I've just come back from a company that sells survey work on the Moon. It builds and repairs its own instruments and field gear, and wants a small four-wheeled lunar rover that rides on a commercial lander. It needs two a year. One bad joint loses the mission, so this is a premium product: reliability comes before price.

The rover should weigh 10 kg. Stowed, it must fit 600 long, 600 wide and 550 mm high. At work its main camera must look out from at least 600 mm up, all the way round, and from 75° down to 50° up. The customer also wants a view to the rear, soil close-ups that show 0.3 mm grains, surface temperatures, plasma readings at two places, and six material samples rubbed by the soil.

It must do 0.08 m/s on the level, take 15° slopes, and get one wheel at a time over a 100 mm stone. All this must work in desert trials too, under full Earth weight.

It works one lunar day, with about 90 minutes of driving in each 24 hours. The sun stands up to 35° high. Outer parts see −115 to +80 °C, vacuum and sharp dust. Launch is 20 g in any direction.

The lander holds it by four M4 release bolts from below, 124 mm apart across and 243 mm along. Its chocks carry the wheels. Six spring pins (28 V) come up 15 mm right of the middle and a separation pin 25 mm left, both 1 mm behind the front bolts' line. In cruise we may draw 25 W. The radio link is at 2.25 GHz.

The maker is a precision prototype shop with machining, sheet metal, welding and printing. Its suppliers do castings, mouldings, gears, springs, heat treatment, plating and circuit boards.

# The design

**What the trip asks**

1. **Load cases.** My mass estimate is 11.4 kg, so I size for that. On Earth each wheel carries 11.4 × 9.81 / 4 = 28 N. Launch pulls 11.4 × 9.81 × 20 = 2240 N, or 560 N per bolt if shared evenly. With overturning I allow 1200 N on the worst bolt: 136 MPa in an M4 bolt's 8.8 mm².

**Over a 100 mm stone**

2. **Four wheels, 230 over the grousers.** The axle must stand higher than the stone's edge, so the radius must exceed 100; mine is 115. On a 270 wheelbase they take 500 of the 600 allowed.

3. **Two rockers and a differential.** A rigid frame would lift a wheel on every stone. Here each side's wheels share a rocker, and four equal bevel gears keep the body at the rockers' mean angle. One wheel on the stone tilts its rocker by asin(100/270) = 22° to the ground, which is 11° to the body; the stops stand at 18°. A bar across the deck would do the same, but takes radiator area under the folded mast. The titanium half-shafts are 17 across with a 10 bore for the leads. Two wheels' 56 N, 107 outside the outer bearing, give 6 N m and about 17 MPa at the circlip groove.

4. **Skid steering.** Steered wheels need four more motors and seals. Turning on the spot at a friction of 0.8 asks about 0.8 × 28 × 135/208 = 14.5 N at each rim, or 1.7 N m.

5. **A drive in each hub.** The gearmotor gives 3.3 N m, and 5 at its peak. A 15° slope asks 0.8 N m per wheel. At the stone's edge the lever is √(115² − 15²) = 114, so 28 N ask 3.2 N m; with load shifting between wheels I estimate 4. Two 30 × 42 ball bearings, 48 apart, carry the wheel with the tread's middle between them. An Oldham coupling passes torque only, so ground loads bypass the gearhead. PTFE lip seals keep dust out of hubs and pivots.

6. **Wheels with a thin rim.** The rim is 1 thick and 80 wide, with fourteen 15 high grousers and five spokes on each face, half a pitch apart. Seven samples are bonded between grousers. Magnesium would be about a third lighter; I drew them in stocked 7075, which the missed mass below overrules.

**Sun in, heat out**

7. **Solar panels on the sides, radiator on the deck.** With the sun 35° up, a flat deck catches sin 35° = 0.57 of the beam. A side leaning 8.8° catches cos 26° = 0.90, and does better still at low sun. Four 5 W panels therefore go on the sides. The deck is left for reflective film: 0.041 m² at 31 °C sheds 0.85 × 5.67e-8 × 0.041 × 304⁴ = 17 W. Film on the end walls sheds the rest of an estimated 20 W. The six boards hang directly under the deck.

8. **Battery.** Eight 18650 cells hold 8 × 3.6 × 3.4 = 98 Wh. Driving for 90 minutes at 18 W takes 27 Wh. The pack stands on small feet under a hood, with its own heater. A 20 W deck heater runs from the lander in cruise.

**A high camera in a low box**

9. **A folding mast.** At 75° down the camera's front glass dips 71 below the tilt axis. With the axis at 667 the glass would be at 596, or 581 with the grousers sunk in, so the axis stands 687 up. A fixed mast breaks the 550 limit. Mine folds rearward, which brings the top to 495. Two torsion springs raise it, since a motor would work only once. At 115° of wind they give about 2 × 0.83 × 2.0 = 3.3 N m, against an estimated 2.5 N m of weight on Earth. A viscous damper slows the rise, and a leaf latch holds the mast up. Clevis and foot are phenolic laminate, which insulates. The antenna tops out at 573.5, so it folds too, on its own spring.

10. **Hold-down.** Two 40° cones sit in cups either side of a release nut, with 400 N of preload. The mast's 1 kg at 20 g is 196 N. It pulls 43 behind the rear wall, and bends the 4 thick deck there to about 25 MPa. The bridge under the cups slides 5.5 in all, because the PA12 column changes length between hot and cold.

11. **Pan and tilt.** Both use one drive: a 16 mm gearmotor of 0.35 N m inside two preloaded 20 × 27 bearings. Tilt must lift about 0.15 kg of camera 50 ahead of its axis, 0.07 N m, plus cable drag. Upright on the level, pan turns against friction and cable only. A dragged ring lets pan's stop allow a whole turn.

**Looking at the soil**

12. **Microscope under the deck's nose.** Its stop is 4 across at 251 from the soil, so ±6 of relief blurs by 4 × 6/251 = 0.1. The rear wall carries a camera, a thermal imager and the two plasma needles.

**Leads**

13. Wheel leads run through the hollow half-shafts, with a plug in each rocker arm. The head's bundle hangs in a free loop that feeds pan's turn. Slit grommets and seals go on after the leads.

**Making, at two a year**

No hard tooling pays, so:
- Milled: chassis, walls, deck, rockers, wheels, camera housings and mast hinge. Pockets open to one side, with corner radii for ordinary cutters.
- Turned, then milled where needed: drive, pivot and gimbal parts, launch cones.
- Laser-cut: side frames, gussets, camera plates, flat films and the rockers' channel seals.
- Formed film: the creased blankets.
- Printed in PA12: mast column, antenna insulators, probe bracket and differential lid.
- Hardened 420 steel: gears, pinion pins, draw pin and drive dogs. The gears are silver plated as a dry lubricant.

Bought: gearmotors, bearings, seals, cells, solar panels, cameras, computer, radio, release nut, cord cutter, damper and connectors.

**Assembly**

1. Fit launch cones, differential, half-shafts and battery to the chassis.
2. Close the end walls with their instruments on, then the deck with its boards.
3. Fit hold-down and antenna; build the mast aside and pin it in.
4. Fit lower blankets, rockers and drives. Plug in every lead through the open sides.
5. Shut the sides, then fit wheels and hub discs.

For service, six screws free a side with its panels (the lower two need a short key behind the wheels), and five open a hub.

**Check**

- Mass 10 kg: **missed**, estimated 11.4. Wheels, chassis, rockers, end walls and deck must change to magnesium: I estimate them at 4.6 kg as drawn, and a third off that is 1.5 kg, against the 1.4 to be saved. Whether they stay strong enough without thicker sections, and the deck still spreads the boards' heat, has to be worked out.
- Stowed size: **met**, 510 × 504 × 495, over needle, hub screws and lens hood.
- Camera height, turn and tilt: **met**, at 687 looking level; a whole turn, 90° down to 60° up. At 75° down the front glass stands at 616, or 601 with the 15 high grousers sunk in. The view at 75° down is **missed** in part, as the mast itself hides the lower part of the picture; whether the rest of the picture will do is a question for the customer.
- Speed: **met**, 57°/s on a 100 radius is 0.1 m/s, against 0.08.
- 15° slope: torque **met**, 0.8 N m against 3.3 on Earth; grip **to be tested**, as is parking there: the motors have no brakes, and need them if the gearing creeps. With the centre of mass estimated 220 up and 14 ahead, it tips nose down at atan(121/220) = 29°. The computer slows it beyond 12° and stops it at 20° nose down.
- 100 mm stone: clearance **met** under the body, 116 at the launch cones, or 101 with the grousers sunk in. The drives hang to 89 beside the wheels, so they clear the stone only when their own wheel climbs it. Climbing **to be tested**, as 4 N m lies above the continuous rating.
- 0.3 mm grains: **to be tested**; I expect 0.25 of blur at the picture's edge.
- Rear view, temperatures, plasma at two places, six samples: **met**, with seven samples. The lower needle's tip stands only 19° off the thermal imager's axis, so it may show in that picture; the imager's field must be checked, and the needle moved if it does.
- Driving time: **to be tested**. I expect 5 to 7 W of income against a 4 W mean load, but only if it parks within 30° of side-on to the sun.
- 20 g, temperature, dust, radio link and wear over the lunar day's 22 hours of driving: **to be tested**.
- Lander bolts and pins: **met**, with M4 cones at 124 × 243, the pad 15 right and the switch 25 left, both 1 behind the front cones.
- 25 W in cruise: **not shown**. With the 20 W heater on, a pack charging at its full rate would make it 20 + 16.8 × 0.5 = 28 W, so the charger is held to 0.1 A while the lander feeds the pad. With a deck heater 10% over its rating that makes 22 + 16.8 × 0.1 = 23.7 W, and leaves 1.3 W for losses. These need working out at the lander's highest voltage. At 14.4 V the pack takes in only 1.44 W, against an estimated 1.4 W for its own heater, so whether it gains has to be measured.
- Two a year: **met**, with no hard tooling. Price: **not costed**.
- Reliability: **not shown**. Release nut, cord cutter, computer and radio are single; a failure analysis must say which to double.

Weak spots: the blankets are single films, which leak more heat than layered ones; they need layers if a test shows more than the 5 W I allow. The mast springs sit folded at about 1080 MPa before the coil's curvature is counted, so they may relax. The torque left must be worked out, and the springs given thicker wire with more turns if it nears 2.5 N m, as thicker wire alone would be stressed higher still. The head's cable loop swings 216 out from the mast, ahead of the wheels when the camera turns that way, and could snag: it needs a closer path or a guard.

The change to magnesium isn't in the model yet. It, the open points above and the customer's answer on the view at 75° down hold up release.

design.py (build123d, millimetres) builds the pieces and their assembly, and ends with product, the parts list, where each made piece names the folder of its shop programs. Its other words: bodies: what moves as one, the first standing still; joins: how the copies of a body hold; joints: a tree, each at 0 in the pose drawn; after: joints that move first; holds_by: the pair that keeps a setting, or hand, or load; loose: taken away before the rest moves; lifted: off the floor for this move; stops: copies that meet at the end of a range; couples: gears, screws, belts and cables; followers: pushed along until they touch; rolls: how it runs on the floor; springs: their two ends; cables: drawn only; order: each copy with the way it comes from, and how far; show: about six seconds of the product at work; along: threaded on before the wire is fixed; pushed: stays until it is moved on; bends: pressed aside as the other moves; yearly: how many are made in a year; spec: the ratings, loads, sizes and flows of such a product; drives: what moves each axis; tools: tool points with their payload. Part 1 of 4:

FILE: design.py
"""A 10 kg lunar rover on four skid-steered wheels, two rockers and a bevel differential.

+x is the rover's right, +y is forward.
"""
import functools
import math
import random

from build123d import *


# ---------------------------------------------------------------- sizes
SLIDE, WAVE_H, SHIM_T, FOIL_T = 0.02, 1.5, 0.5, 0.3  # a bearing's seat is so much under size; a wave spring as fitted; a focus shim; flat film
END_FLOAT = 0.05  # hub discs and gimbal caps are faced to stand so far off their bearing
LIMITER = (3.2, 4.5, 7)  # a steel sleeve that takes an M3 screw's preload: bore, outside, length
PLUG_HOLE = 9  # passes a lead's micro plug, which is 8.1 across its corners
SENSOR, MAGNET, STOP_PIN, DOWEL = (4, 16), (3, 2), (2, 6), (4, 10)  # Hall switches and their magnets, the gimbal's stop pins, the differential's dowels

# Wheels
RIM_D, RIM_W, RIM_T = 200, 80, 1
GROUSERS, GROUSER_H, GROUSER_T, GROUSER_ROOT, GROUSER_CORNER = 14, 15, 1, 4, 2
SPOKES, SPOKE_W, SPOKE_T, SPOKE_SET = 5, 8, 3, 14  # five on each face, half a pitch apart
RIB_W, RIB_SET_HUB, RIB_SET_RIM, RIB_SLOPE = 3.5, 3, 11, (33, 88)
HUB_D, HUB_PCD, FLANGE_PCD, DISC_T = 54, 48, 20, 2.5
GROUSER_PITCH = 360 / GROUSERS
WHEEL_X, WHEEL_Y = 168, 135  # inner face, half the wheelbase
AXLE_Z = RIM_D / 2 + GROUSER_H

# Wheel drive, along the axle from the wheel's inner face
WHEEL_BEARING, WHEEL_BEARING_AT = (30, 42, 7), (6, 54)
DRIVE_BACK, DRIVE_NOSE, DRIVE_PCD, DRIVE_PILOT = -25, 68, 44, 36
GEARHEAD_D, GEARHEAD_FACE, GEARHEAD_PCD, GEARHEAD_SHAFT = 26, 57, 19, 6
SEAL_T, WHEEL_SEAL, PIVOT_SEAL = 4, (35, 42), (22, 28)
# An Oldham coupling lets the gearhead's shaft float 0.5 each way: the dog slides in the slider, and that crosswise in the flange's fork
DOG_AT, DOG_D, DOG_W, DOG_COLLAR, DOG_HUB = 68.5, 18, 11, 0.8, 10
SLIDER, SLIDER_EDGE, FLANGE_D, FLANGE_T, FORK_H = (25, 19, 4.5), 0.5, 33, 11, 5
SLIDER_PLAY = 0.15  # in the fork and on the dog, before the slider is anodised

# Rockers and their pivots
PIVOT_Z, ROCKER_T, ROCKER_WEB, ROCKER_BOSS, ROCKER_END, ROCKER_WALL = 155, 17, 3, 32, 26, 2
ROCKER_X = WHEEL_X + DRIVE_BACK - ROCKER_T
DROP = PIVOT_Z - AXLE_Z
ROCKER_SWING, STOP_R, STOP_D = 18, 23, 4
PIVOT_BEARING, PIVOT_PCD, SHAFT_PCD, SHAFT_BORE, SHAFT_END = (17, 26, 5), 46, 28, 10, 17
SHAFT_FLAT = 1  # keys the side gear
CHANNEL_W, CHANNEL_FLOOR, CHANNEL_LEAD, CHANNEL_SEAL_R = 9, 5, 8.5, 25  # the lead's way to each motor, and its seal under the drive's flange

# Differential: four equal mitre gears with stub teeth
MODULE, TEETH, FACE, ADDENDUM, DEDENDUM, BACKLASH = 2.5, 16, 8, 1.9, 2.75, 0.25
GEAR_FRONT, GEAR_BACK, GEAR_SCREW_AT = 16.5, 25, 29
CASE_X, CASE_Y, CASE_H, CASE_WALL, PINION_PLATE_T, CASE_LID_T = 41, 26, 50, 7, 5, 1.5
GEAR_END, GEAR_BORE = CASE_X - PIVOT_BEARING[2], PIVOT_BEARING[0] + 0.04

# Body; heights count from the belly
BELLY, TUB_H, WALL_H, LOW_X, TOP_X = 122, 68, 223, 100, 76
REAR_Y, FRONT_Y, WALL_T, WALL_SKIN, FLOOR_T, FLOOR_SKIN, SIDE_T = -157, 136, 6, 1.2, 6, 1.5, 1.5
LEAN = math.degrees(math.atan2(LOW_X - TOP_X, WALL_H - TUB_H))
BODY_Y, BODY_L = (REAR_Y + FRONT_Y) / 2, FRONT_Y - REAR_Y
DECK_T, DECK_REAR, DECK_NOSE = 4, -212, 212
DECK_Z = BELLY + WALL_H + DECK_T
FRAME_T, FRAME_L, FRAME_H, FRAME_SCREWS_V = 3, BODY_L + 3, 156.8, (14, 78, 142)
PANEL, PANEL_U, PANEL_V, PANEL_SCREW, PANEL_GAP = (128, 128, 1.6), 69, 72, 60, 1.5
BLANKET_T, STUDS, STUD_D, STUD_NECK, STUD_H, EYE_D = 0.5, [(-120, 151), (0, 151), (120, 151)], 10, (6, 3), 4.4, 13
BLANKET_VENTS, VENT_D, SKIRT_EYE = [(-60, 151), (60, 151), (-66, 110), (97, 110)], 5, (0, 51, 9)
FRONT_FOIL_H, REAR_FOIL_H, HEM_SCREWS = 117, 134, [(x, 123) for x in (-80, -40, 40, 80)]
TUB_SCREWS = [(-95.5, 58), (-95.5, 24), (-50, 4.5), (0, 4.5), (50, 4.5), (95.5, 24), (95.5, 58)]
DECK_SCREWS_X = (-45, -15, 15, 45)
REAR_GUSSETS, REAR_GUSSET, FRONT_GUSSETS, FRONT_GUSSET, GUSSET_T = (-40, 8, 36), (34, 26), (-26, 26), (72, 38), 6
GUSSET_SCREW = (12, 15)  # from the wall, below the deck

# What meets the lander, under the belly and next to the end walls
LAUNCH_Y = (REAR_Y + 25, FRONT_Y - 25)
LAUNCH_POINTS, LAUNCH_D, LAUNCH_FLANGE, LAUNCH_H, LAUNCH_SPIGOT = [(x, y) for y in LAUNCH_Y for x in (-62, 62)], 30, 2.5, 6, 8
LAUNCH_SCREWS, SEPARATION, SEPARATION_D, UMBILICAL = [(-11, 0), (11, 0)], (-25, LAUNCH_Y[1] - 1), 10, (15, LAUNCH_Y[1] - 1)
GUARD_D, GUARD_H = 15, 16  # the separation switch stands on this boss, so that its plunger ends 2 inside the belly

# Instruments on the end walls
REAR_CAMERA, IMAGER, LOW_NEEDLE, ARMING = (31, 165), (-38, 171), (-42, 143), (83, 76)
IMAGER_SCREWS = [(-10, 20), (10, 20)]
PROBE_BRACKET, PROBE_SCREWS, PROBE_AT, PROBE_LEAN = (-62, 212), [(7, -5), (7, 5)], (-25, -26, 8), 29
PLATE_W, PLATE_T, PLATE_SCREW, MODULE_SCREW, LOBE_R, MOUNT_T = 58, 4, 23.5, 13.5, 19.5, 5
SCOPE_AT, SCOPE_LEAN, SCOPE_W, SCOPE_L, SCOPE_BARREL = (182, 252), 35, 46, 44, 56
SCOPE_SCREWS = [(x, z) for z in (126, 139) for x in (-15, 15)]
SCOPE_LID_SCREW = 19.5
# The 50 mm achromat is sharpest 251 away, on the soil when the grousers are half sunk; its stop (f/12) keeps the blur to 0.1 over the depth of 6 each way, and to 0.25 at the frame's edge
SCOPE_LENS_AT, SCOPE_STOP = 41.5, (4, 25, 0.5)

# Battery and boards
CELLS, CELL_PITCH, CELL_L, CELL_D = 8, 20, 65, 18.4
HOLDER_Y, HOLDER_H, HOLDER_T, HOLDER_SCREW, HOLDER_FOOT = (-122, -72), 26, 6, 84, 4
PROTECTION, HOOD, HOOD_R = (60, 56, 4), (158, 81, 33), 3
DECK_SKIN, DECK_HEATER = 1.2, (29, -60)
BOARD, BOARD_HOLE, STACK_Y, STANDOFF_L, STACK = (96, 90, 1.6), (43, 40), -60, 15, 6
RADIO_Y, RADIO_SCREW = 72, (33, 18)

# Deck fittings
CUP_SPAN, BRIDGE_W, BRIDGE_H, CUP_H = 54, 17, 16, 14
BRIDGE_EAR, BRIDGE_SCREW_X, BRIDGE_TRAVEL = 8.5, 39.5, (-1.7, 3.8)  # the travel follows the folded column from 90 C down to -130 C
DRAW_D, DRAW_SOCKET, DRAW_SCREW_Z, NUT_STUD = 8, (5, 4.5), 4, 6  # the draw pin, its socket's mouth and height, and the release nut's stud
CUP_SLOPE = 1.2  # depth for each mm of radius: 40 degrees, which wedges only above a friction of 0.83
ANTENNA_AT, ANTENNA_D, ANTENNA_TOP, ANTENNA_FOOT_T = (60, -118), 11, 572, 6
ANTENNA_SCREWS, FOOT_ENDS = (16, -24, -31), (21, -48.5)  # ahead of the antenna, and behind it
COLLAR_H, TAB_H, FEED_GAP = 72, 89, 4
KNUCKLE_R, KNUCKLE_TOP, KNUCKLE_X, ANTENNA_LUG, ANTENNA_PIN = 6, 13, (-5.5, 15.5), 3, 3
FORK_BACK = 6.5  # the rear wall of the antenna foot's fork, behind the pin
CUTTER, CUTTER_SCREWS = (66, ANTENNA_AT[1] + TAB_H - ANTENNA_FOOT_T - KNUCKLE_R), [(0, -10), (0, 10)]  # under the folded antenna's tab
SOCKETS, SOCKET_SCREW = [(-38, -181), (14, 28)], 15
LEFT_WAY, RIGHT_WAY, COAX_WAY, RELEASE_WAY = (-60, 45), (60, 98), (34, -132), (19, -135)
GROMMET_D, BUNDLE_SLOT = 12, 28  # the left way is a slot, which passes the head's micro-D plug
SCOPE_WAY, PROBE_WAY, CHARGE_WAY, COVER_WAY = (0, 190), (PROBE_BRACKET[0], 197), (-67, 146), (6, 7.5, 4.5)  # leads through the end walls, and the notch in the arm's cover: width, depth, the lead's height

# Mast
HINGE_Y, HINGE_Z, MAST_Y, FOOT_TOP, FOOT_UNDER, FOOT_X, FOOT_NOSE = 123, 378, 165, 416, 391, 36, 200
EAR_T, CLEVIS_X, CLEVIS_T, CLEVIS_Y, PIN_D = 8, 46, 5, (98, 208), 8
FORK_X, PIN_X = FOOT_X + 1 + 0.3, CLEVIS_X + 0.1  # each bush's flange has 0.3 of end play, and the pin's screws can't draw the lugs in
CLEVIS_SCREWS = [(x, y) for y in (105, 190) for x in (-32, 32)]
STOP_Y, STOP_SCREW_X, LEAF_SCREWS, CATCH_Z = 194, 9, [(-4, 8), (4, 8)], 400
# Torsion springs: wire, coil radius, pitch, turns, x of the fixed end, lengths of the moving and the fixed leg; each leg stands in a hole
MAST_SPRING = (2.5, 10, 3, 7, 4.5, 22, 28)  # the two raise the mast on Earth too
ANTENNA_SPRING = (0.8, 4.2, 1.05, 7, 6.2, 11, 11)
MAST_PRELOAD, ANTENNA_PRELOAD = 25, 45  # degrees
DAMPER_D, DAMPER_COLLAR, PEG_D, PEG_Y, PEG_IN = 16, 22, 5, 5, (6, 4)  # its pegs stand so deep in foot and clevis
COLUMN_AF, COLUMN_H, TILT_H, ARM_W, ARM_FACE, ARM_PAD = 60, 180, 262, 44, -11, -50
FLARE_AF, FLARE_H = 65, 20
COVER_SCREWS, CLIP_H = [(-15, 15), (15, -15)], 78
COLUMN_BOSSES, BOSS_H, COLUMN_WINDOWS = [(1, 101), (-1, 65)], 2, (36, 69, 102)  # side and height of each boss; heights of the shallow windows
HEAD_X, HEAD_BACK, HEAD_FRONT, BACK_T, CONE_Z, CONE_FLOOR = 27, -21, 37, 4, 14, 2.5
RADIATOR_D, RADIATOR_T, RADIATOR_SCREWS = 80, 5, [(x, y) for x in (-15, 15) for y in (-10, 24)]
MICRO_D, MICRO_D_SCREWS, PLUG_AT = (23.75, 7.82, 2.4), [(0, -9.08), (0, 9.08)], (10, 0)  # flange and jackscrews of MIL-DTL-83513, 15 poles
PAN, TILT = 22, -50

# Gimbal drive, the same for pan and tilt, along its axis from the post's seat
GIMBAL_BEARING, GIMBAL_BEARING_AT = (20, 27, 4), (10, 27.5)
POST_PCD, POST_NOSE, SLEEVE_D, SLEEVE_SEAT, SLEEVE_TOP, SLEEVE_SCREW, CAP_PCD = 27, 37.5, 35, 9, 39.5, 15.5, 31
SERVO_D, SERVO_FACE, SERVO_PCD, SERVO_SHAFT, SERVO_L = 16, 29.5, 12, 4, (28, 34)
POST_DOWEL, POST_DOWELS = (2.5, 8), [(0, POST_PCD / 2), (-POST_PCD / 2, 0)]
# The hard stops lie a little beyond the working ranges of 180 each way and -90 to 60
PAN_STOP, TILT_STOPS, TILT_PIN_R, TILT_SLOT, TILT_PIN_IN = 183, (-92, 62), 15, 1.8, 1.2
RING_T, RING_PIN_R, LUG_R, LUG_D = 2, 20.5, 26.5, 6
RING_SWING = PAN_STOP - 180 + math.degrees(math.asin(LUG_D / LUG_R))
HOME_R, TILT_SENSOR, TILT_MAGNET = 29, -70, -45  # tilt's home switch closes 25 degrees down, pan's 90 to the right
COLUMN_Z = FOOT_TOP + SLEEVE_SEAT
CUP_Y = HINGE_Y - (COLUMN_Z + TILT_H + CONE_Z - HINGE_Z)  # where the folded head's cones come down

PITCH = {2: 0.4, 2.5: 0.45, 3: 0.5, 4: 0.7, 5: 0.8}
CLEAR = {2: 2.4, 2.5: 2.9, 3: 3.4, 4: 4.5, 5: 5.5}
UP, DOWN = (Align.CENTER, Align.CENTER, Align.MIN), (Align.CENTER, Align.CENTER, Align.MAX)
CUT = Mode.SUBTRACT


# ---------------------------------------------------------------- features
def polar(r, angle):
    return r * math.cos(math.radians(angle)), r * math.sin(math.radians(angle))


def circle_of(pcd, count, start=0):
    return [polar(pcd / 2, start + 360 * k / count) for k in range(count)]


def corners(x, y=None):
    return [(i * x, j * (y or x)) for j in (-1, 1) for i in (-1, 1)]


def around(centre, spots):
    return [(centre[0] + x, centre[1] + y) for x, y in spots]


def top(z):
    return Plane.XY.offset(z)


def under(z):
    """A face that looks down; x and y on it count as from above, but y changes its sign."""
    return Plane((0, 0, z), x_dir=(1, 0, 0), z_dir=(0, 0, -1))


def flipped(spots):
    return [(x, -y) for x, y in spots]


def facing_x(x, way=1):
    """A face that looks along x: across it runs y (against y if it looks left), upward z."""
    return Plane((x, 0, 0), x_dir=(0, way, 0), z_dir=(way, 0, 0))


def facing_y(y, way=1):
    """A face that looks along y: across it runs x (against x if it looks forward), upward z."""
    return Plane((0, y, 0), x_dir=(-way, 0, 0), z_dir=(0, way, 0))


def holes(face, spots, d, depth, lead_in=0):
    with Locations(face), Locations(*spots):
        Cylinder(d / 2, depth, align=DOWN, mode=CUT)
        if lead_in:
            Cone(d / 2, d / 2 + lead_in, lead_in, align=DOWN, mode=CUT)


def tapped(face, spots, m, depth):
    """Blind threads, with the tap drill three pitches deeper."""
    holes(face, spots, m, depth)
    holes(face, spots, m - PITCH[m], depth + 3 * PITCH[m])


def dowelled(face, spots):
    """Blind reamed holes for half a dowel, with room for the reamer's lead."""
    holes(face, spots, DOWEL[0], DOWEL[1] / 2)
    holes(face, spots, DOWEL[0] - 0.2, DOWEL[1] / 2 + 0.5)


def pin_slot(r, pin, start, end):
    """The arc slot in which a stop pin runs from one angle to the other."""
    play = math.degrees(0.2 / r)
    with BuildSketch() as slot:
        SlotArc(Edge.make_three_point_arc(*[polar(r, a) for a in (start + play, (start + end) / 2, end - play)]), pin + 0.4)
    return slot.sketch


def countersunk(face, spots, m, depth):
    """Clearance holes for ISO 10642 heads."""
    holes(face, spots, CLEAR[m], depth, lead_in=(2.24 * m - CLEAR[m]) / 2)


def outline(points, plane=Plane.XY):
    """A polygon; a corner (x, y, r) is rounded."""
    with BuildSketch() as sketch:
        with BuildLine():
            Polyline(*[p[:2] for p in points], close=True)
        make_face()
        for x, y, r in (p for p in points if len(p) == 3):
            fillet(sketch.vertices().sort_by_distance((x, y, 0))[0], r)
    return plane * sketch.sketch


def turned(*steps):
    """Half the section of a round piece, from (diameter, z); a third number chamfers that corner."""
    points = [Vector(s[0] / 2, s[1]) for s in steps]
    cut = []
    for k, (p, step) in enumerate(zip(points, steps)):
        neighbours = (points[k - 1], points[(k + 1) % len(points)])
        cut += [p + (q - p).normalized() * step[2] for q in neighbours] if len(step) == 3 else [p]
    return outline([(p.X, p.Y) for p in cut], Plane.XZ)


def pockets(face, cells, depth, r):
    """Lightening pockets, each (x0, x1, y0, y1)."""
    for x0, x1, y0, y1 in cells:
        extrude(outline([(x0, y0, r), (x1, y0, r), (x1, y1, r), (x0, y1, r)], face), depth, dir=-face.z_dir, mode=CUT)


def at_radius(sketch, r):
    return [v for v in sketch.vertices() if abs(math.hypot(v.X, v.Y) - r) < 0.01]


def flat_shaft(d, z0, z1):
    """The flat of a D shaft, on its +x side."""
    with Locations((d - 0.5, 0, z0)):
        Box(d, d, z1 - z0, align=UP, mode=CUT)


# ---------------------------------------------------------------- wheels
def spoke_web(width, rim_flare):
    """Five spokes with the fillets that blend them into hub and rim."""
    inside, hub = RIM_D / 2 - RIM_T + 0.02, HUB_D / 2 - 0.02
    with BuildSketch() as windows:
        Circle(inside)
        Circle(hub, mode=CUT)
        with PolarLocations(inside / 2 + 1, SPOKES):
            Rectangle(inside, width, mode=CUT)
        fillet(at_radius(windows, inside), rim_flare)
        fillet(at_radius(windows, hub), 4)
    with BuildSketch() as web:
        Circle(inside + RIM_T / 2)
        add(windows.sketch, mode=CUT)
    return web.sketch


def make_wheel():
    with BuildPart() as wheel:
        for face in (top(RIM_W), under(0).rotated((0, 0, 180 / SPOKES))):
            extrude(face.offset(-SPOKE_SET) * spoke_web(RIB_W, 4), SPOKE_SET - RIB_SET_HUB, dir=face.z_dir)
            slope = turned((2 * RIB_SLOPE[0], -RIB_SET_HUB), (2 * RIB_SLOPE[1], -RIB_SET_RIM), (RIM_D, -RIB_SET_RIM), (RIM_D, 0), (2 * RIB_SLOPE[0], 0))
            revolve(face * slope, Axis.Z, mode=CUT)
            extrude(face.offset(-SPOKE_SET) * spoke_web(SPOKE_W, 9), SPOKE_T, dir=-face.z_dir)
        with BuildSketch() as tread:
            Circle(RIM_D / 2)
            with PolarLocations(RIM_D / 2, GROUSERS):
                Rectangle(2 * GROUSER_H, GROUSER_T)
            fillet(at_radius(tread, RIM_D / 2), GROUSER_ROOT)
            Circle(RIM_D / 2 - RIM_T, mode=CUT)
            Circle(HUB_D / 2)
        extrude(amount=RIM_W)
        for face in (top(RIM_W), under(0)):
            tip = RIM_D + 2 * GROUSER_H
            revolve(face * turned((tip - 2 * GROUSER_CORNER, 0), (tip + 2, 0), (tip + 2, -GROUSER_CORNER - 1)), Axis.Z, mode=CUT)
        holes(top(RIM_W), [(0, 0)], WHEEL_BEARING[1], RIM_W - WHEEL_BEARING_AT[0], lead_in=0.3)
        holes(under(0), [(0, 0)], 39, RIM_W)
        holes(under(0), [(0, 0)], WHEEL_SEAL[1], SEAL_T, lead_in=0.3)
        tapped(top(RIM_W), circle_of(HUB_PCD, SPOKES), 3, 7)
    return wheel.part


def make_hub_disc():
    """Closes the hub and takes the torque from the drive flange; its spigot is the wheel's stop toward the rocker."""
    reach, bore = RIM_W - WHEEL_BEARING_AT[1] - WHEEL_BEARING[2] - END_FLOAT, WHEEL_BEARING[1]
    with BuildPart() as disc:
        revolve(turned((0, 0), (39, 0), (39, -reach), (bore - 0.05, -reach, 0.3), (bore - 0.05, 0), (HUB_D, 0), (HUB_D, DISC_T, 0.4), (0, DISC_T)), Axis.Z)
        holes(top(DISC_T), circle_of(HUB_PCD, SPOKES), CLEAR[3], DISC_T)
        countersunk(top(DISC_T), circle_of(FLANGE_PCD, 4, 45), 3, DISC_T)
    return disc.part


def make_drive_flange():
    with BuildPart() as flange:
        revolve(turned((DOG_HUB + 1, 0), (FLANGE_D, 0, 0.4), (FLANGE_D, FLANGE_T, 0.4), (DOG_HUB + 1, FLANGE_T)), Axis.Z)
        Box(SLIDER[0] + SLIDER_PLAY, FLANGE_D, FORK_H, align=UP, mode=CUT)
        holes(top(FLANGE_T), circle_of(FLANGE_PCD, 4, 45), 3, FLANGE_T)
    return flange.part


def make_drive_slider():
    with BuildPart() as slider:
        with BuildSketch():
            RectangleRounded(*SLIDER[:2], 2)
            RectangleRounded(DOG_D + 1.2, DOG_W + SLIDER_PLAY, 2.1, mode=CUT)
        extrude(amount=SLIDER[2])
        chamfer(slider.faces().filter_by(Plane.XY).edges(), SLIDER_EDGE)
    return slider.part


def make_drive_dog():
    """Sits on the shoulder of the shaft's flat, with 0.5 of end play under the hub disc"""
    jaw, end = DOG_COLLAR + SLIDER[2], RIM_W - DOG_AT - 0.5
    with BuildPart() as dog:
        revolve(turned((0, 0), (DOG_D, 0), (DOG_D, jaw, 0.3), (DOG_HUB, jaw), (DOG_HUB, end, 0.5), (0, end)), Axis.Z)
        with Locations((0, DOG_W, DOG_COLLAR), (0, -DOG_W, DOG_COLLAR)):
            Box(DOG_D, DOG_W, jaw, align=UP, mode=CUT)
        extrude(d_hole(GEARHEAD_SHAFT), end, mode=CUT)
    return dog.part


def d_hole(d, flat=0.5, angle=0):
    with BuildSketch() as hole:
        Circle(d / 2)
        with Locations(polar(d - flat, angle)):
            Rectangle(d, d, mode=CUT)
    return hole.sketch


def make_drive_housing():
    """Holds the gearmotor inside the hub, and carries the wheel's bearings on its outside; a ramp of 18 degrees leads the seal's lip on to its hard anodised land."""
    seat, (first, second), width = WHEEL_BEARING[0] - SLIDE, WHEEL_BEARING_AT, WHEEL_BEARING[2]
    relief = [(seat, first + width + 2), (29.4, first + width + 2), (29.4, second - 2), (seat, second - 2)]
    with BuildPart() as housing:
        revolve(turned(
            (32, DRIVE_BACK - 2), (DRIVE_PILOT - 0.04, DRIVE_BACK - 2, 0.3), (DRIVE_PILOT - 0.04, DRIVE_BACK), (52, DRIVE_BACK, 0.5), (52, -12), (40, -12), (40, -5), (52, -5),
            (52, -0.6, 0.5), (WHEEL_SEAL[0], -0.6), (WHEEL_SEAL[0], 2.2), (32.5, first), (seat, first), *relief, (seat, second + width), (28.4, second + width), (28.4, second + width + 2),
            (seat, second + width + 2), (seat, DRIVE_NOSE, 0.6), (12, DRIVE_NOSE), (12, GEARHEAD_FACE), (GEARHEAD_D + 0.2, GEARHEAD_FACE), (GEARHEAD_D + 0.2, -5, 0.5), (32, -5)), Axis.Z)
        tapped(under(DRIVE_BACK), circle_of(DRIVE_PCD, 4, 45), 3, 9)
        holes(top(DRIVE_NOSE), circle_of(GEARHEAD_PCD, 4, 45), CLEAR[2.5], DRIVE_NOSE - GEARHEAD_FACE)
        holes(top(DRIVE_NOSE), circle_of(GEARHEAD_PCD, 4, 45), 4.9, 3)
    return housing.part


def ring(inside, outside, length, edge=0.2):
    with BuildPart() as piece:
        revolve(turned((inside, 0, edge), (outside, 0, edge), (outside, length, edge), (inside, length, edge)), Axis.Z)
    return piece.part


def ring_nut(thread, outside, length, land):
    """A fine-thread nut with two slots for a pin spanner; its land bears on the inner ring alone."""
    with BuildPart() as nut:
        revolve(turned((thread, 0), (land, 0), (land, 0.5), (outside, 0.5), (outside, length, 0.3), (thread, length)), Axis.Z)
        with Locations(top(length)):
            Box(outside + 2, 3, 1, align=DOWN, mode=CUT)
    return nut.part


def make_wheel_nut():
    return ring_nut(WHEEL_BEARING[0], 37, 7, 33.5)


def make_wheel_spacer():
    """Shorter than the axle spacer by the wave spring, which pushes the outer rings apart: its 150 N go through both rows of balls"""
    return ring(39, WHEEL_BEARING[1] - 0.1, WHEEL_BEARING_AT[1] - WHEEL_BEARING_AT[0] - WHEEL_BEARING[2] - WAVE_H)


def make_axle_spacer():
    return ring(WHEEL_BEARING[0] + 0.1, 32.5, WHEEL_BEARING_AT[1] - WHEEL_BEARING_AT[0] - WHEEL_BEARING[2])


def curved_patch(length, width, thick):
    """A patch that lies on the rim, about the wheel's x axis."""
    half = math.degrees(length / RIM_D)
    with BuildPart() as patch:
        revolve(turned((RIM_D, -width / 2), (RIM_D + 2 * thick, -width / 2), (RIM_D + 2 * thick, width / 2), (RIM_D, width / 2)).rotate(Axis.Z, -half), Axis.Z, 2 * half)
    return patch.part


STRIP = (26, 70, 0.5)


def make_sample_strip():
    return curved_patch(*STRIP)


def make_sample_grid():
    with BuildPart() as grid:
        with Locations((RIM_D / 2 + 5, 0, 0)):
            Box(8, 29, 76, align=(Align.MAX, Align.CENTER, Align.CENTER))
        Cylinder(RIM_D / 2, RIM_W, mode=CUT)
        with BuildSketch(facing_x(RIM_D / 2 + 5)):
            with GridLocations(0, 24.5, 1, 3), GridLocations(3.6, 3.6, 7, 6):
                Rectangle(2.6, 2.6)
        extrude(amount=-2.5, mode=CUT)
    return grid.part


# ---------------------------------------------------------------- rockers and differential
ROCKER_ENDS = [(-WHEEL_Y, -DROP), (WHEEL_Y, -DROP)]
ROCKER_REACH, ROCKER_SLOPE, ROCKER_SKIN = math.hypot(WHEEL_Y, DROP), math.degrees(math.atan2(DROP, WHEEL_Y)), 1.5
ROCKER_ARMS = [Rot(0, 0, -ROCKER_SLOPE), Rot(0, 0, 180 + ROCKER_SLOPE)]
DRIVE_PLUG, DRIVE_PLUG_AT = (22, 7, 4), 74  # in each arm's channel


def make_rocker():
    """An inverted V, milled hollow from its outer side; the drive leads and their plugs lie in its channels."""
    reach, arms = ROCKER_REACH, ROCKER_ARMS
    taper = math.degrees(math.asin((ROCKER_BOSS - ROCKER_END) / reach))
    boss, end = polar(ROCKER_BOSS, 90 - taper), polar(ROCKER_END, 90 - taper)
    with BuildPart() as rocker:
        with BuildSketch() as plan:
            Circle(ROCKER_BOSS)
            with Locations(*ROCKER_ENDS):
                Circle(ROCKER_END)
            for arm in arms:
                add(arm * outline([(boss[0], -boss[1]), (reach + end[0], -end[1]), (reach + end[0], end[1]), boss]))
            fillet([v for v in plan.vertices() if abs(v.X) < 0.01 and v.Y < 0], 30)
        extrude(amount=ROCKER_T)
        holes(top(ROCKER_T), [(0, 0)], 2 * ROCKER_BOSS - 6, ROCKER_T - ROCKER_WEB)
        holes(top(ROCKER_T), ROCKER_ENDS, DRIVE_PILOT, ROCKER_T - 2, lead_in=0.3)
        near, far = 35, reach - 28
        wide = [boss[1] - ROCKER_WALL - (s - boss[0]) * math.tan(math.radians(taper)) for s in (near, far)]
        for arm in arms:
            extrude(arm * outline([(near, -wide[0], 6), (far, -wide[1], 6), (far, wide[1], 6), (near, wide[0], 6)], top(ROCKER_SKIN)), ROCKER_T, mode=CUT)
            with Locations(arm * Pos(reach / 2, 0, CHANNEL_FLOOR)):
                Box(reach - 20, CHANNEL_W, ROCKER_T, align=UP, mode=CUT)
        holes(top(ROCKER_WEB), [(0, 0)], 15, ROCKER_WEB)
        holes(top(ROCKER_WEB), circle_of(SHAFT_PCD, 4, 45), CLEAR[4], ROCKER_WEB)
        for centre in ROCKER_ENDS:
            holes(top(ROCKER_T), around(centre, circle_of(DRIVE_PCD, 4, 45)), CLEAR[3], ROCKER_T)
        extrude(pin_slot(STOP_R, STOP_D, 90 - ROCKER_SWING, 90 + ROCKER_SWING), ROCKER_WEB, dir=(0, 0, 1), mode=CUT)
    return rocker.part


def slit_seal(width, height, thick, lead, lead_at):
    """A rubber block for a channel of that width and height, a tenth larger each way; its lead is laid in through the slit."""
    with BuildPart() as seal:
        with BuildSketch():
            with Locations((0, height / 2)):
                Rectangle(round(1.1 * width, 1), round(1.1 * height, 1))
            with Locations((0, lead_at)):
                Circle(lead / 2, mode=CUT)
                Rectangle(0.3, height, align=(Align.CENTER, Align.MIN), mode=CUT)
        extrude(amount=thick)
    return seal.part


def make_channel_seal():
    """Keeps the soil in the rocker's trough from the motor; the drive's flange squeezes it"""
    return slit_seal(CHANNEL_W, ROCKER_T - CHANNEL_FLOOR, 6, 3, CHANNEL_LEAD - CHANNEL_FLOOR)


PIVOT_FACE = ROCKER_X - LOW_X  # the pivot's pieces count from the chassis' side


def make_pivot_housing():
    _, outside, width = PIVOT_BEARING
    with BuildPart() as housing:
        revolve(turned((outside, -2, 0.3), (31.96, -2, 0.3), (31.96, 0), (56, 0, 0.4), (56, 4), (36, 4), (36, 16), (56, 16), (56, PIVOT_FACE - 1, 0.4), (37, PIVOT_FACE - 1),
                       (37, 20), (PIVOT_SEAL[1], 20, 0.3), (PIVOT_SEAL[1], 20 - SEAL_T), (23, 20 - SEAL_T), (23, width - 2), (outside, width - 2)), Axis.Z)
        holes(top(PIVOT_FACE), circle_of(PIVOT_PCD, 4, 45), CLEAR[3], PIVOT_FACE)
        holes(top(PIVOT_FACE), circle_of(PIVOT_PCD, 4, 45), 6, PIVOT_FACE - 10)  # the screws pass through here
        holes(top(PIVOT_FACE), [(0, STOP_R)], STOP_D + 0.1, PIVOT_FACE - 10)
    return housing.part


def make_half_shaft():
    """Behind the bearing's shoulder a ramp of 18 degrees leads the seal's lip on to its land"""
    d, end, clip = PIVOT_BEARING[0] - SLIDE, SHAFT_END - LOW_X, CASE_X - LOW_X
    with BuildPart() as shaft:
        revolve(turned((SHAFT_BORE, end, 0.5), (d, end, 1), (d, clip), (16.2, clip), (16.2, clip + 1.1), (d, clip + 1.1), (d, -3.1), (16.2, -3.1), (16.2, -2), (d, -2), (d, 3),
                       (19.4, 3, 0.2), (19.4, 10), (PIVOT_SEAL[0], 14), (PIVOT_SEAL[0], 20.5), (36, 20.5), (36, PIVOT_FACE, 0.3),
                       (14.97, PIVOT_FACE), (14.97, PIVOT_FACE + 2.5, 0.3), (SHAFT_BORE, PIVOT_FACE + 2.5, 0.5)), Axis.Z)
        holes(top(PIVOT_FACE), circle_of(SHAFT_PCD, 4, 45), 4, 5.5)
        with Locations((0, PIVOT_BEARING[0] - SHAFT_FLAT, end)):
            Box(d, PIVOT_BEARING[0], GEAR_END + 0.3 - SHAFT_END, align=UP, mode=CUT)
    return shaft.part


PITCH_R = MODULE * TEETH / 2
CONE = PITCH_R * math.sqrt(2)
TOE = (CONE - FACE) / CONE


def back_cone(height):
    """Diameter and z of the point that lies so far over the pitch cone at the teeth's heel."""
    return 2 * (PITCH_R + height / math.sqrt(2)), PITCH_R - height / math.sqrt(2)


def gap_flank():
    """One flank of a tooth gap on the developed back cone: (half width, height over the pitch cone), from the root up."""
    base = CONE * math.cos(math.radians(20))
    involute = lambda r: math.tan(math.acos(base / r)) - math.acos(base / r)
    half = lambda r: (math.pi * MODULE + BACKLASH) / (4 * CONE) - involute(CONE) + involute(max(r, base))
    radii = [CONE - DEDENDUM, base, CONE - 0.8, CONE, CONE + 1, CONE + ADDENDUM + 0.5]
    return [(r * math.sin(half(r)), r * math.cos(half(r)) - CONE) for r in radii]


def cut_teeth():
    """The gaps run to the cones' apex, which is the origin."""
    flank = gap_flank()
    section = [(-w, h) for w, h in reversed(flank)] + flank
    ends = [outline([(w * f, h * f) for w, h in section], Plane((PITCH_R * f, 0, PITCH_R * f), x_dir=(0, 1, 0), z_dir=(-1, 0, -1))) for f in (TOE - 0.04, 1.04)]
    gap = loft(ends, ruled=True, mode=Mode.PRIVATE)
    with PolarLocations(0, TEETH):
        add(gap, mode=CUT)


def gear_rim():
    """The blank from the dish at its front, over the teeth, to its back."""
    tip, heel = back_cone(ADDENDUM), back_cone(-4)
    toe = (tip[0] * TOE, tip[1] * TOE)
    return [(toe[0] - 2 * (GEAR_FRONT - toe[1]), GEAR_FRONT), toe, tip, heel]


def hub_root(gear, d):
    return gear.edges().filter_by(GeomType.CIRCLE).filter_by(lambda edge: abs(edge.radius - d / 2) < 0.01).sort_by(Axis.Z)[0]


def make_side_gear():
    """Its D bore carries the torque, and sets its rocker level with the other; the set screw holds it against the bearing."""
    with BuildPart() as gear:
        revolve(turned((0, GEAR_FRONT), *gear_rim(), (26, back_cone(-4)[1]), (26, 33, 0.4), (19.6, 33), (19.6, GEAR_END), (0, GEAR_END)), Axis.Z)
        extrude(d_hole(GEAR_BORE, SHAFT_FLAT, 90), GEAR_END, mode=CUT)
        fillet([hub_root(gear, 26), hub_root(gear, 19.6)], 0.8)
        cut_teeth()
        holes(facing_y(13), [(0, GEAR_SCREW_AT)], 4, 13)
    return gear.part


def make_pinion():
    with BuildPart() as gear:
        revolve(turned((10, GEAR_FRONT, 0.3), *gear_rim(), (20, back_cone(-4)[1]), (20, GEAR_BACK, 0.3), (10, GEAR_BACK, 0.3)), Axis.Z)
        fillet(hub_root(gear, 20), 0.6)
        cut_teeth()
    return gear.part


PIN_ROUNDS = [(7.96, GEAR_FRONT - 0.2, CASE_Y), (5.98, CASE_Y, CASE_Y + PINION_PLATE_T - 0.5)]  # journal and stub: diameter, from, to


def make_pinion_pin():
    """Hardened to 33 HRC and ground: it yields at 850 MPa, and 20 g on free rockers ask 400"""
    (journal, head, shoulder), (stub, _, end) = PIN_ROUNDS
    with BuildPart() as pin:
        revolve(turned((0, head - 2), (13, head - 2, 0.4), (13, head), (journal, head), (journal, shoulder), (stub, shoulder), (stub, end, 0.3), (0, end)), Axis.Z)
        tapped(top(end), [(0, 0)], 3, 9)
    return pin.part


PIVOT_H = PIVOT_Z - BELLY - FLOOR_T  # over the floor's ribs
CASE_MID = CASE_X - CASE_WALL / 2
PLATE_SCREWS, CASE_SCREWS, CASE_LID_SCREWS = corners(CASE_MID, 17), corners(CASE_MID, 7), [(-CASE_MID, -13), (CASE_MID, 13)]
CASE_DOWELS, PLATE_DOWELS = [(-CASE_MID, 0), (CASE_MID, 0)], [(-CASE_MID, -8), (CASE_MID, 8)]  # to the floor, and to each pinion plate
READER_SCREWS = [(-8, PIVOT_H + 18), (8, PIVOT_H + 18)]


def make_differential_case():
    with BuildPart() as case:
        inner = CASE_X - CASE_WALL
        extrude(outline([(-CASE_X, 0), (CASE_X, 0), (CASE_X, CASE_H), (inner, CASE_H), (inner, 2.5, 6.5), (-inner, 2.5, 6.5), (-inner, CASE_H), (-CASE_X, CASE_H)], Plane.XZ), CASE_Y, both=True)
        for way in (1, -1):
            holes(facing_x(way * CASE_X, way), [(0, PIVOT_H)], PIVOT_BEARING[1], CASE_WALL, lead_in=0.3)  # the shafts' inner bearings float here
            tapped(facing_y(way * CASE_Y, way), around((0, PIVOT_H), PLATE_SCREWS), 3, 7)
            dowelled(facing_y(way * CASE_Y, way), around((0, PIVOT_H), PLATE_DOWELS))
        holes(facing_x(CASE_X), READER_SCREWS, 2, CASE_WALL)
        tapped(under(0), CASE_SCREWS, 3, 7)
        dowelled(under(0), CASE_DOWELS)
        tapped(top(CASE_H), CASE_LID_SCREWS, 3, 6)
    return case.part


def make_pinion_plate():
    low, high = 0.5 - PIVOT_H, CASE_H - PIVOT_H
    with BuildPart() as plate:
        extrude(outline([(-CASE_X, low, 2), (CASE_X, low, 2), (CASE_X, high, 2), (-CASE_X, high, 2)]), PINION_PLATE_T)
        pockets(top(PINION_PLATE_T), [(-33, -9, low + 4, high - 4), (9, 33, low + 4, high - 4)], PINION_PLATE_T - 0.8, 5)
        holes(top(PINION_PLATE_T), [(0, 0)], 6, PINION_PLATE_T)
        holes(top(PINION_PLATE_T), PLATE_SCREWS, CLEAR[3], PINION_PLATE_T)
        holes(top(PINION_PLATE_T), PLATE_DOWELS, DOWEL[0], PINION_PLATE_T)
    return plate.part


def make_differential_lid():
    """Shuts the case; its tube leads the four wheel leads up between the gears"""
    with BuildPart() as lid:
        with BuildSketch():
            RectangleRounded(2 * CASE_X, 2 * (CASE_Y + PINION_PLATE_T), 2)
        extrude(amount=CASE_LID_T)
        revolve(turned((0, -14), (16, -14), (16, 6), (0, 6)), Axis.Z)
        holes(top(6), [(0, 0)], 13, 20, lead_in=0.5)
        holes(top(CASE_LID_T), CASE_LID_SCREWS, CLEAR[3], CASE_LID_T)
    return lid.part


# ---------------------------------------------------------------- body
CONE_SCREWS = [spot for centre in LAUNCH_POINTS for spot in around(centre, LAUNCH_SCREWS)]
PAD_SCREWS = around(UMBILICAL, [(-SOCKET_SCREW, 0), (SOCKET_SCREW, 0)])


def make_chassis():
    y0, y1, inner = REAR_Y + WALL_T, FRONT_Y - WALL_T, LOW_X - 9
    with BuildPart() as chassis:
        with Locations((0, (y0 + y1) / 2, 0)):
            Box(2 * LOW_X, y1 - y0, TUB_H, align=UP)
        with Locations((0, 0, FLOOR_T + 3)):
            Box(2 * inner, 2 * BODY_L, TUB_H, align=UP, mode=CUT)
        pockets(top(TUB_H), [(-inner, inner, y0 + 12, y1 - 12)], TUB_H - FLOOR_T, 6.5)
        pockets(top(TUB_H), [(SIDE_T - LOW_X, LOW_X - SIDE_T, a, b) for a, b in ((y0 + 12, -26), (26, y1 - 12))], TUB_H - FLOOR_T, 6.5)
        columns = [(-90, -47), (-44, -1.5), (1.5, 44), (47, 90)]
        rows = [(-117, -76), (-68, -11), (11, 55), (58, LAUNCH_Y[1] - 9)]
        pockets(top(FLOOR_T), [(*c, *r) for c in columns for r in rows] + [(-30, 30, -8, 8)], FLOOR_T - FLOOR_SKIN, 6.5)
        with BuildSketch(top(FLOOR_T)) as lug:
            with Locations(SEPARATION):
                Circle(GUARD_D / 2)
                Rectangle(GUARD_D, 10, align=(Align.CENTER, Align.MIN))
            with Locations((SEPARATION[0], y1 - 12)):
                Rectangle(40, 4, align=(Align.CENTER, Align.MIN))
            fillet(lug.vertices().sort_by_distance((SEPARATION[0], y1 - 13, 0)).filter_by(lambda v: abs(v.Y - y1 + 12) < 0.01)[:2], 6.5)
        extrude(amount=3)
        with Locations(SEPARATION):
            Cylinder(GUARD_D / 2, GUARD_H, align=UP)
        for way, y in ((-1, y0), (1, y1)):
            tapped(facing_y(y, way), TUB_SCREWS, 3, 7)
        for way in (1, -1):
            side, pivot = facing_x(way * LOW_X, way), (0, PIVOT_Z - BELLY)
            holes(side, [pivot], 32, 2, lead_in=0.3)
            holes(side, [pivot], 24, LOW_X - inner)
            holes(side, around(pivot, circle_of(PIVOT_PCD, 4, 45)), 3, LOW_X - inner)
        holes(top(FLOOR_T), CASE_SCREWS, CLEAR[3], FLOOR_T)
        holes(top(FLOOR_T), [(x, y) for x in (-HOLDER_SCREW, HOLDER_SCREW) for y in HOLDER_Y], 3, FLOOR_T)
        holes(top(FLOOR_T), CASE_DOWELS, DOWEL[0], FLOOR_T)
        holes(top(FLOOR_T), LAUNCH_POINTS, LAUNCH_SPIGOT, FLOOR_T)
        holes(top(FLOOR_T), CONE_SCREWS + PAD_SCREWS, 3, FLOOR_T)
        holes(top(GUARD_H), [SEPARATION], SEPARATION_D, GUARD_H)
        holes(top(FLOOR_T), [UMBILICAL], PLUG_HOLE, FLOOR_T)
    return chassis.part


def make_launch_cone():
    """Seats in a cup of the lander, whose M4 release bolt enters its thread. The spigot takes the shear; the wheels ride in the lander's chocks"""
    spigot = LAUNCH_SPIGOT - SLIDE
    with BuildPart() as cone:
        revolve(turned((0, -5.5), (spigot, -5.5, 0.5), (spigot, 0), (LAUNCH_D, 0), (LAUNCH_D, LAUNCH_FLANGE, 0.3), (15, LAUNCH_FLANGE), (9, LAUNCH_H), (0, LAUNCH_H)), Axis.Z)
        tapped(top(LAUNCH_H), [(0, 0)], 4, 8)
        countersunk(top(LAUNCH_FLANGE), LAUNCH_SCREWS, 3, LAUNCH_FLANGE)
    return cone.part


def half_width(h):
    return LOW_X - max(h - TUB_H, 0) * math.tan(math.radians(LEAN))


def end_wall(cells):
    """What both end walls share. z = 0 is the outer face; the pockets are on the inside."""
    extrude(outline([(-LOW_X, 0), (LOW_X, 0), (LOW_X, TUB_H), (TOP_X, WALL_H), (-TOP_X, WALL_H), (-LOW_X, TUB_H)]), -WALL_T)
    for x0, x1, h0, h1 in cells:
        clip = lambda x, h: (math.copysign(min(abs(x), half_width(h) - 11), x), h, 5.5)
        extrude(outline([clip(x0, h0), clip(x1, h0), clip(x1, h1), clip(x0, h1)], top(-WALL_SKIN)), WALL_T, dir=(0, 0, -1), mode=CUT)
    countersunk(top(0), TUB_SCREWS, 3, WALL_T)
    tapped(facing_y(WALL_H), [(x, -WALL_T / 2) for x in DECK_SCREWS_X], 3, 7)
    for way in (1, -1):
        edge = Plane((way * LOW_X, TUB_H, -WALL_T / 2), x_dir=(-way * polar(1, LEAN)[1], polar(1, LEAN)[0], 0), z_dir=(way * polar(1, LEAN)[0], polar(1, LEAN)[1], 0))
        tapped(edge, [(v, 0) for v in FRAME_SCREWS_V], 3, 6)


WALL_COLUMNS = [(-99, -46), (-44, -1), (1, 44), (46, 99)]

def make_rear_wall():
    cells = [(*c, 10, 66) for c in WALL_COLUMNS] + [(*c, 68, 130) for c in WALL_COLUMNS[:3]] + [(46, 99, 88, 130), (-99, -58, 134, 192), (-20, 1, 134, 200)]
    with BuildPart() as wall:
        end_wall(cells)
        pockets(top(0), [(REAR_CAMERA[0] - 18.5, REAR_CAMERA[0] + 18.5, REAR_CAMERA[1] - 18.5, REAR_CAMERA[1] + 18.5)], WALL_T, 4.5)
        holes(top(0), around(REAR_CAMERA, corners(PLATE_SCREW)) + around(PROBE_BRACKET, PROBE_SCREWS), 3, WALL_T)
        holes(top(0), [IMAGER], 28.4, WALL_T)
        holes(top(0), around(IMAGER, IMAGER_SCREWS) + [(x, WALL_H - GUSSET_SCREW[1]) for x in REAR_GUSSETS], CLEAR[3], WALL_T)
        holes(top(0), [LOW_NEEDLE], 8.1, WALL_T)
        holes(top(0), [ARMING], 8, WALL_T)
        holes(top(0), [PROBE_WAY], 6, WALL_T)
        holes(top(0), [CHARGE_WAY], PLUG_HOLE, WALL_T)
    return wall.part


def make_front_wall():
    cells = [(*c, *r) for c in WALL_COLUMNS for r in ((10, 66), (68, 119))] + [(-99, -32, 127, 208), (32, 99, 127, 208), (-20, 20, 152, 208)]
    with BuildPart() as wall:
        end_wall(cells)
        holes(top(0), SCOPE_SCREWS + [(x, WALL_H - GUSSET_SCREW[1]) for x in FRONT_GUSSETS], CLEAR[3], WALL_T)
        holes(top(0), [SCOPE_WAY], PLUG_HOLE, WALL_T)
        holes(top(0), HEM_SCREWS, 3, WALL_T)
    return wall.part


def gusset(length, height):
    """Lies under the deck (y = 0) and against the wall (x = 0)."""
    extrude(outline([(0, 0), (0, -height), (1.5, -height), (length, -1.5), (length, 0)]), GUSSET_T / 2, both=True)
    tapped(facing_y(0), [(-GUSSET_SCREW[0], 0)], 3, 7)
    tapped(facing_x(0, -1), [(GUSSET_SCREW[1], 0)], 3, 7)


def make_rear_gusset():
    with BuildPart() as piece:
        gusset(*REAR_GUSSET)
    return piece.part


def make_front_gusset():
    with BuildPart() as piece:
        gusset(*FRONT_GUSSET)
    return piece.part


WALL_SCREWS = [(x, y) for y in (REAR_Y + WALL_T / 2, FRONT_Y - WALL_T / 2) for x in DECK_SCREWS_X]
GUSSET_SCREWS = [(x, REAR_Y - GUSSET_SCREW[0]) for x in REAR_GUSSETS] + [(x, FRONT_Y + GUSSET_SCREW[0]) for x in FRONT_GUSSETS]
STACK_POSTS = around((0, STACK_Y), corners(*BOARD_HOLE))
RADIO_SCREWS = around((0, RADIO_Y), corners(*RADIO_SCREW))
CUPS = [(way * CUP_SPAN / 2, 0) for way in (-1, 1)]
BRIDGE_SCREWS = [(HEAD_X + way * BRIDGE_SCREW_X, CUP_Y + sum(BRIDGE_TRAVEL) / 2) for way in (-1, 1)]
SOCKET_SCREWS = [(x + way * SOCKET_SCREW, y) for x, y in SOCKETS for way in (-1, 1)]
FOOT_SCREWS = [(ANTENNA_AT[0], ANTENNA_AT[1] + y) for y in ANTENNA_SCREWS]
STOP_SCREWS = [(-STOP_SCREW_X, STOP_Y), (STOP_SCREW_X, STOP_Y)]


def deck_plan(inset=0):
    rear, nose, side = DECK_REAR + inset, DECK_NOSE - inset, TOP_X - inset
    return outline([(inset - 62, rear, 4), (69 - inset, rear, 4), (side, REAR_Y - 4), (side, FRONT_Y + 4), (70 - inset, nose, 3), (inset - 70, nose, 3), (-side, FRONT_Y + 4), (-side, REAR_Y - 4)])


def make_deck():
    """The top plate is the radiator as well, clear anodised and faced with silvered film: boards and radio hang under it."""
    with BuildPart() as deck:
        extrude(deck_plan(), -DECK_T)
        cells = [(-72, -1.5, -147, -106), (1.5, 50, -125, -106), (-72, -1.5, -94, -26), (1.5, 56, -94, -26), (-72, -1.5, -14, 16), (1.5, 72, -14, 16),
                 (-72, -41, 63, 126), (41, 72, 19, 87), (-24, 24, 99, 126), (-66, -37, 140, 204), (37, 66, 140, 204), (-20, 20, 140, 204)]
        pockets(top(-DECK_SKIN), cells, DECK_T, 5.5)
        countersunk(top(0), WALL_SCREWS + GUSSET_SCREWS + RADIO_SCREWS + STACK_POSTS + around(CUTTER, CUTTER_SCREWS), 3, DECK_T)
        holes(top(0), SOCKET_SCREWS + FOOT_SCREWS + BRIDGE_SCREWS, 3, DECK_T)
        holes(top(0), [CUTTER], 1.5, DECK_T, lead_in=0.75)  # the antenna's cord
        holes(top(0), CLEVIS_SCREWS, 4, DECK_T)
        holes(top(0), [RIGHT_WAY], GROMMET_D, DECK_T)
        holes(top(0), [COAX_WAY, RELEASE_WAY, SOCKETS[1]], PLUG_HOLE, DECK_T)
        with BuildSketch(), Locations(LEFT_WAY):
            SlotOverall(BUNDLE_SLOT, GROMMET_D, rotation=90)
        extrude(amount=-DECK_T, mode=CUT)
    return deck.part


FRAME_SCREWS = [(way * (BODY_L - WALL_T) / 2, v) for way in (-1, 1) for v in FRAME_SCREWS_V]
PANELS = [(-PANEL_U, PANEL_V), (PANEL_U, PANEL_V)]
PANEL_SCREWS = [spot for centre in PANELS for spot in around(centre, corners(PANEL_SCREW))]
PANEL_LEADS = [(-39, 87), (39, 87)]


def make_side_frame():
    """Braces the body's sloping side, up to the deck, and carries its blanket and two solar panels"""
    windows = [[(9, 8, 3), (116, 8, 5), (139, 31, 5), (139, 138, 3)], [(4, 11, 3), (138, 145, 3), (30, 145, 5), (4, 119, 5)]]
    with BuildPart() as frame:
        with BuildSketch():
            Rectangle(FRAME_L, FRAME_H, align=(Align.CENTER, Align.MIN))
            for way in (1, -1):
                for window in windows:
                    add(outline([(way * u, v, r) for u, v, r in window[::way]]), mode=CUT)
        extrude(amount=FRAME_T)
        countersunk(top(FRAME_T), FRAME_SCREWS, 3, FRAME_T)
        holes(top(FRAME_T), STUDS, 3, FRAME_T)
        holes(top(FRAME_T), PANEL_SCREWS, 2.5, FRAME_T)
    return frame.part


# Heat: blankets shut out the ground and the panels' backs, and the panels stand on insulating spacers. Silvered film (absorptance 0.1, emissivity 0.85) covers
#   0.041 of the deck's free 0.049 m2, and 0.020 m2 of the end walls, which half face the soil.
#   Hot, with the sun 40 degrees up and the soil at 76 C: 8 W arise inside, 7 W of sun fall on deck and fittings, and 5 W leak in. These 20 W leave with the deck
#   at 31 C and the cells at 35 C; 25 W would give 44 C at the deck. The protection module stops the charge over 45 C.
#   Cold, in the lander's shade: at -30 C the body loses 18 W, which the deck's heater (20 W, from the lander) makes good. On its feet and under its hood the pack
#   loses 0.04 W/K, so its own heater (5 W) needs 1.4 W to keep it at 5 C, and 2.6 W if the body fell to -60 C.
def film(shape, *openings):
    """A flat film; each opening is (spots, diameter)."""
    with BuildPart() as sheet:
        extrude(shape, FOIL_T, dir=(0, 0, 1))
        for spots, d in openings:
            holes(top(FOIL_T), spots, d, FOIL_T)
    return sheet.part


def patch(x0, x1, y0, y1, r=1):
    return outline([(x0, y0, r), (x1, y0, r), (x1, y1, r), (x0, y1, r)])


def make_flank_blanket():
    return film(patch(-FRAME_L / 2, FRAME_L / 2, 0, FRAME_H), (FRAME_SCREWS, 7), (STUDS, STUD_NECK[0] + 0.4), (PANEL_SCREWS, 5.4), (PANEL_LEADS, PLUG_HOLE))


def make_belly_blanket():
    with BuildSketch() as sheet:
        add(patch(-LOW_X, LOW_X, REAR_Y, FRONT_Y, 3))
        with Locations(UMBILICAL):
            RectangleRounded(2 * SOCKET_SCREW + 8, 15, 2, mode=CUT)
    return film(sheet.sketch, (LAUNCH_POINTS, LAUNCH_D + 1), (CASE_SCREWS, 7), ([SEPARATION], SEPARATION_D + 1))


def make_deck_radiator():
    with BuildSketch() as sheet:
        add(deck_plan(0.5))
        add(patch(-CLEVIS_X - 0.5, CLEVIS_X + 0.5, CLEVIS_Y[0] - 0.5, DECK_NOSE + 5), mode=CUT)
        add(patch(SOCKETS[0][0] - SOCKET_SCREW - 4, TOP_X + 5, DECK_REAR - 5, SOCKETS[0][1] + 16), mode=CUT)
        add(patch(ANTENNA_AT[0] - FOOT_SPAN[1] - 0.5, TOP_X + 5, DECK_REAR, ANTENNA_AT[1] + FOOT_ENDS[0] + 0.5), mode=CUT)
        with Locations(SOCKETS[1]):
            RectangleRounded(2 * SOCKET_SCREW + 8, 15, 2, mode=CUT)
        with Locations(LEFT_WAY):
            SlotOverall(BUNDLE_SLOT + 4, GROMMET_D + 4, rotation=90, mode=CUT)
        with Locations((0, 0), (0, 66)):
            SlotOverall(138, 1, mode=CUT)
    screws = STACK_POSTS + RADIO_SCREWS + WALL_SCREWS + around(CUTTER, CUTTER_SCREWS)
    return film(sheet.sketch, (screws, 7), ([CUTTER], 4), ([RIGHT_WAY], GROMMET_D + 4), ([COAX_WAY, RELEASE_WAY], PLUG_HOLE + 5))


def upper_wall(low):
    return outline([(way * (half_width(h) - 2), h, 1) for way, h in ((-1, low), (1, low), (1, WALL_H - 1), (-1, WALL_H - 1))])


def make_front_radiator():
    with BuildSketch() as sheet:
        add(upper_wall(FRONT_FOIL_H + 1))
        add(patch(-SCOPE_W / 2 - 1, SCOPE_W / 2 + 1, 100, 152), mode=CUT)
        add(patch(-30, 30, WALL_H - FRONT_GUSSET[1] - 2, WALL_H + 5), mode=CUT)
        with Locations((-51, 175), (51, 175)):
            RectangleRounded(9, 86, 1, mode=CUT)
    return film(sheet.sketch, (HEM_SCREWS, CLEAR[3]))


def make_rear_radiator():
    with BuildSketch() as sheet:
        add(upper_wall(REAR_FOIL_H + 1))
        add(patch(REAR_CAMERA[0] - PLATE_W / 2 - 0.5, REAR_CAMERA[0] + PLATE_W / 2 + 0.5, 120, REAR_CAMERA[1] + PLATE_W / 2 + 0.5), mode=CUT)
        add(patch(-90, PROBE_BRACKET[0] + 13, PROBE_WAY[1] - 5.5, WALL_H + 5), mode=CUT)
        for x in REAR_GUSSETS:
            add(patch(x - GUSSET_T / 2 - 0.5, x + GUSSET_T / 2 + 0.5, WALL_H - REAR_GUSSET[1] - 0.3, WALL_H + 5, 0.3), mode=CUT)
        for spots, d in (([IMAGER], 29), (around(IMAGER, IMAGER_SCREWS), 6.5), ([LOW_NEEDLE], 12), ([CHARGE_WAY], PLUG_HOLE + 4)):
            with Locations(*spots):
                Circle(d / 2, mode=CUT)
        face = sheet.face()
        grid = [(x + 4 * (h % 16 > 0), h) for h in range(136, WALL_H, 8) for x in range(-88, 88, 8)]
        pores = [spot for spot in grid if face.is_inside(spot) and min(wire.distance_to((*spot, 0)) for wire in face.wires()) > 2]
    return film(sheet.sketch, (pores, 1.5))


def creased(rows, across, lift, depth, seed, folds=(), flat=()):
    """Sections of a foil blanket, one for each row (v, half width): a flat hem all round, and a field that stands off by lift and is creased up to depth.
    folds are long ridges (u0, v0, u1, v1, height); flat names boxes (u0, u1, v0, v1) that lie flat as well."""
    chance, sections = random.Random(seed), []
    for j, (v, half) in enumerate(rows):
        step, line = 2 * (half - 11) / across, []
        spots = [-half, 7 - half, 11 - half, *[11 - half + step * (i + chance.uniform(-0.35, 0.35)) for i in range(1, across)], half - 11, half - 7, half]
        for i, u in enumerate(spots):
            hem = min(i, len(spots) - 1 - i, j, len(rows) - 1 - j) < 2 or any(a < u < b and c < v < d for a, b, c, d in flat)
            edge = min(i, len(spots) - 1 - i, j, len(rows) - 1 - j) == 2
            ridge = sum(h * max(0, 1 - Edge.make_line((a, b), (c, d)).distance_to((u, v, 0)) / 20) for a, b, c, d, h in folds)
            line.append((round(u, 1), 0 if hem else round(lift + (0 if edge else ridge) + depth * chance.random() * (0.3 if edge else 1), 1)))
        sections.append((v, line))
    return sections


def blanket(sections):
    strips = [Face(Wire.make_polygon([(u, v, w) for u, w in line] + [(u, v, w + BLANKET_T) for u, w in reversed(line)])) for v, line in sections]
    loft(strips, ruled=True)


SIDE_FOIL = creased([(v, FRAME_L / 2) for v in (-4, 2, 7, 19, 31, 43, 55, 67, 79, 91, 103, 114, 125, 137, 141, 160)], 19, 4.6, 5, 7,
                    folds=[(-120, 20, 10, 100, 4), (10, 100, 120, 30, 3), (-125, 110, -80, 50, 3)])
REAR_FOIL = creased([(v, half_width(v) - 0.5) for v in (0, 6, 10, 22, 34, 47, 60, 68, 90, 100, 111, 121, 126, REAR_FOIL_H)], 15, 0.8, 6, 3, flat=[(58, 110, 50, 95)])
FRONT_FOIL = creased([(v, half_width(v) - 0.5) for v in (0, 6, 10, 22, 34, 46, 57, 68, 80, 92, 105, 110, FRONT_FOIL_H)], 15, 0.8, 6, 11)
EYES = [(u, v - (EYE_D - STUD_NECK[0]) / 2) for u, v in STUDS]
SKIRT_FOIL = creased([(v, 52) for v in (0, 5, 9, 24, 38, 52, 56, 61)], 7, 0.6, 3.5, 5)


def make_side_blanket():
    """Guards the solar panels on the ground: it hangs behind the heads of three studs, and is lifted off before the flight."""
    with BuildPart() as foil:
        blanket(SIDE_FOIL)
        holes(top(20), EYES, EYE_D, 22)
        holes(top(20), BLANKET_VENTS, VENT_D, 22)
    return foil.part


def make_rear_blanket():
    with BuildPart() as foil:
        blanket(REAR_FOIL)
        holes(top(2), [ARMING], 9, 4)
    return foil.part
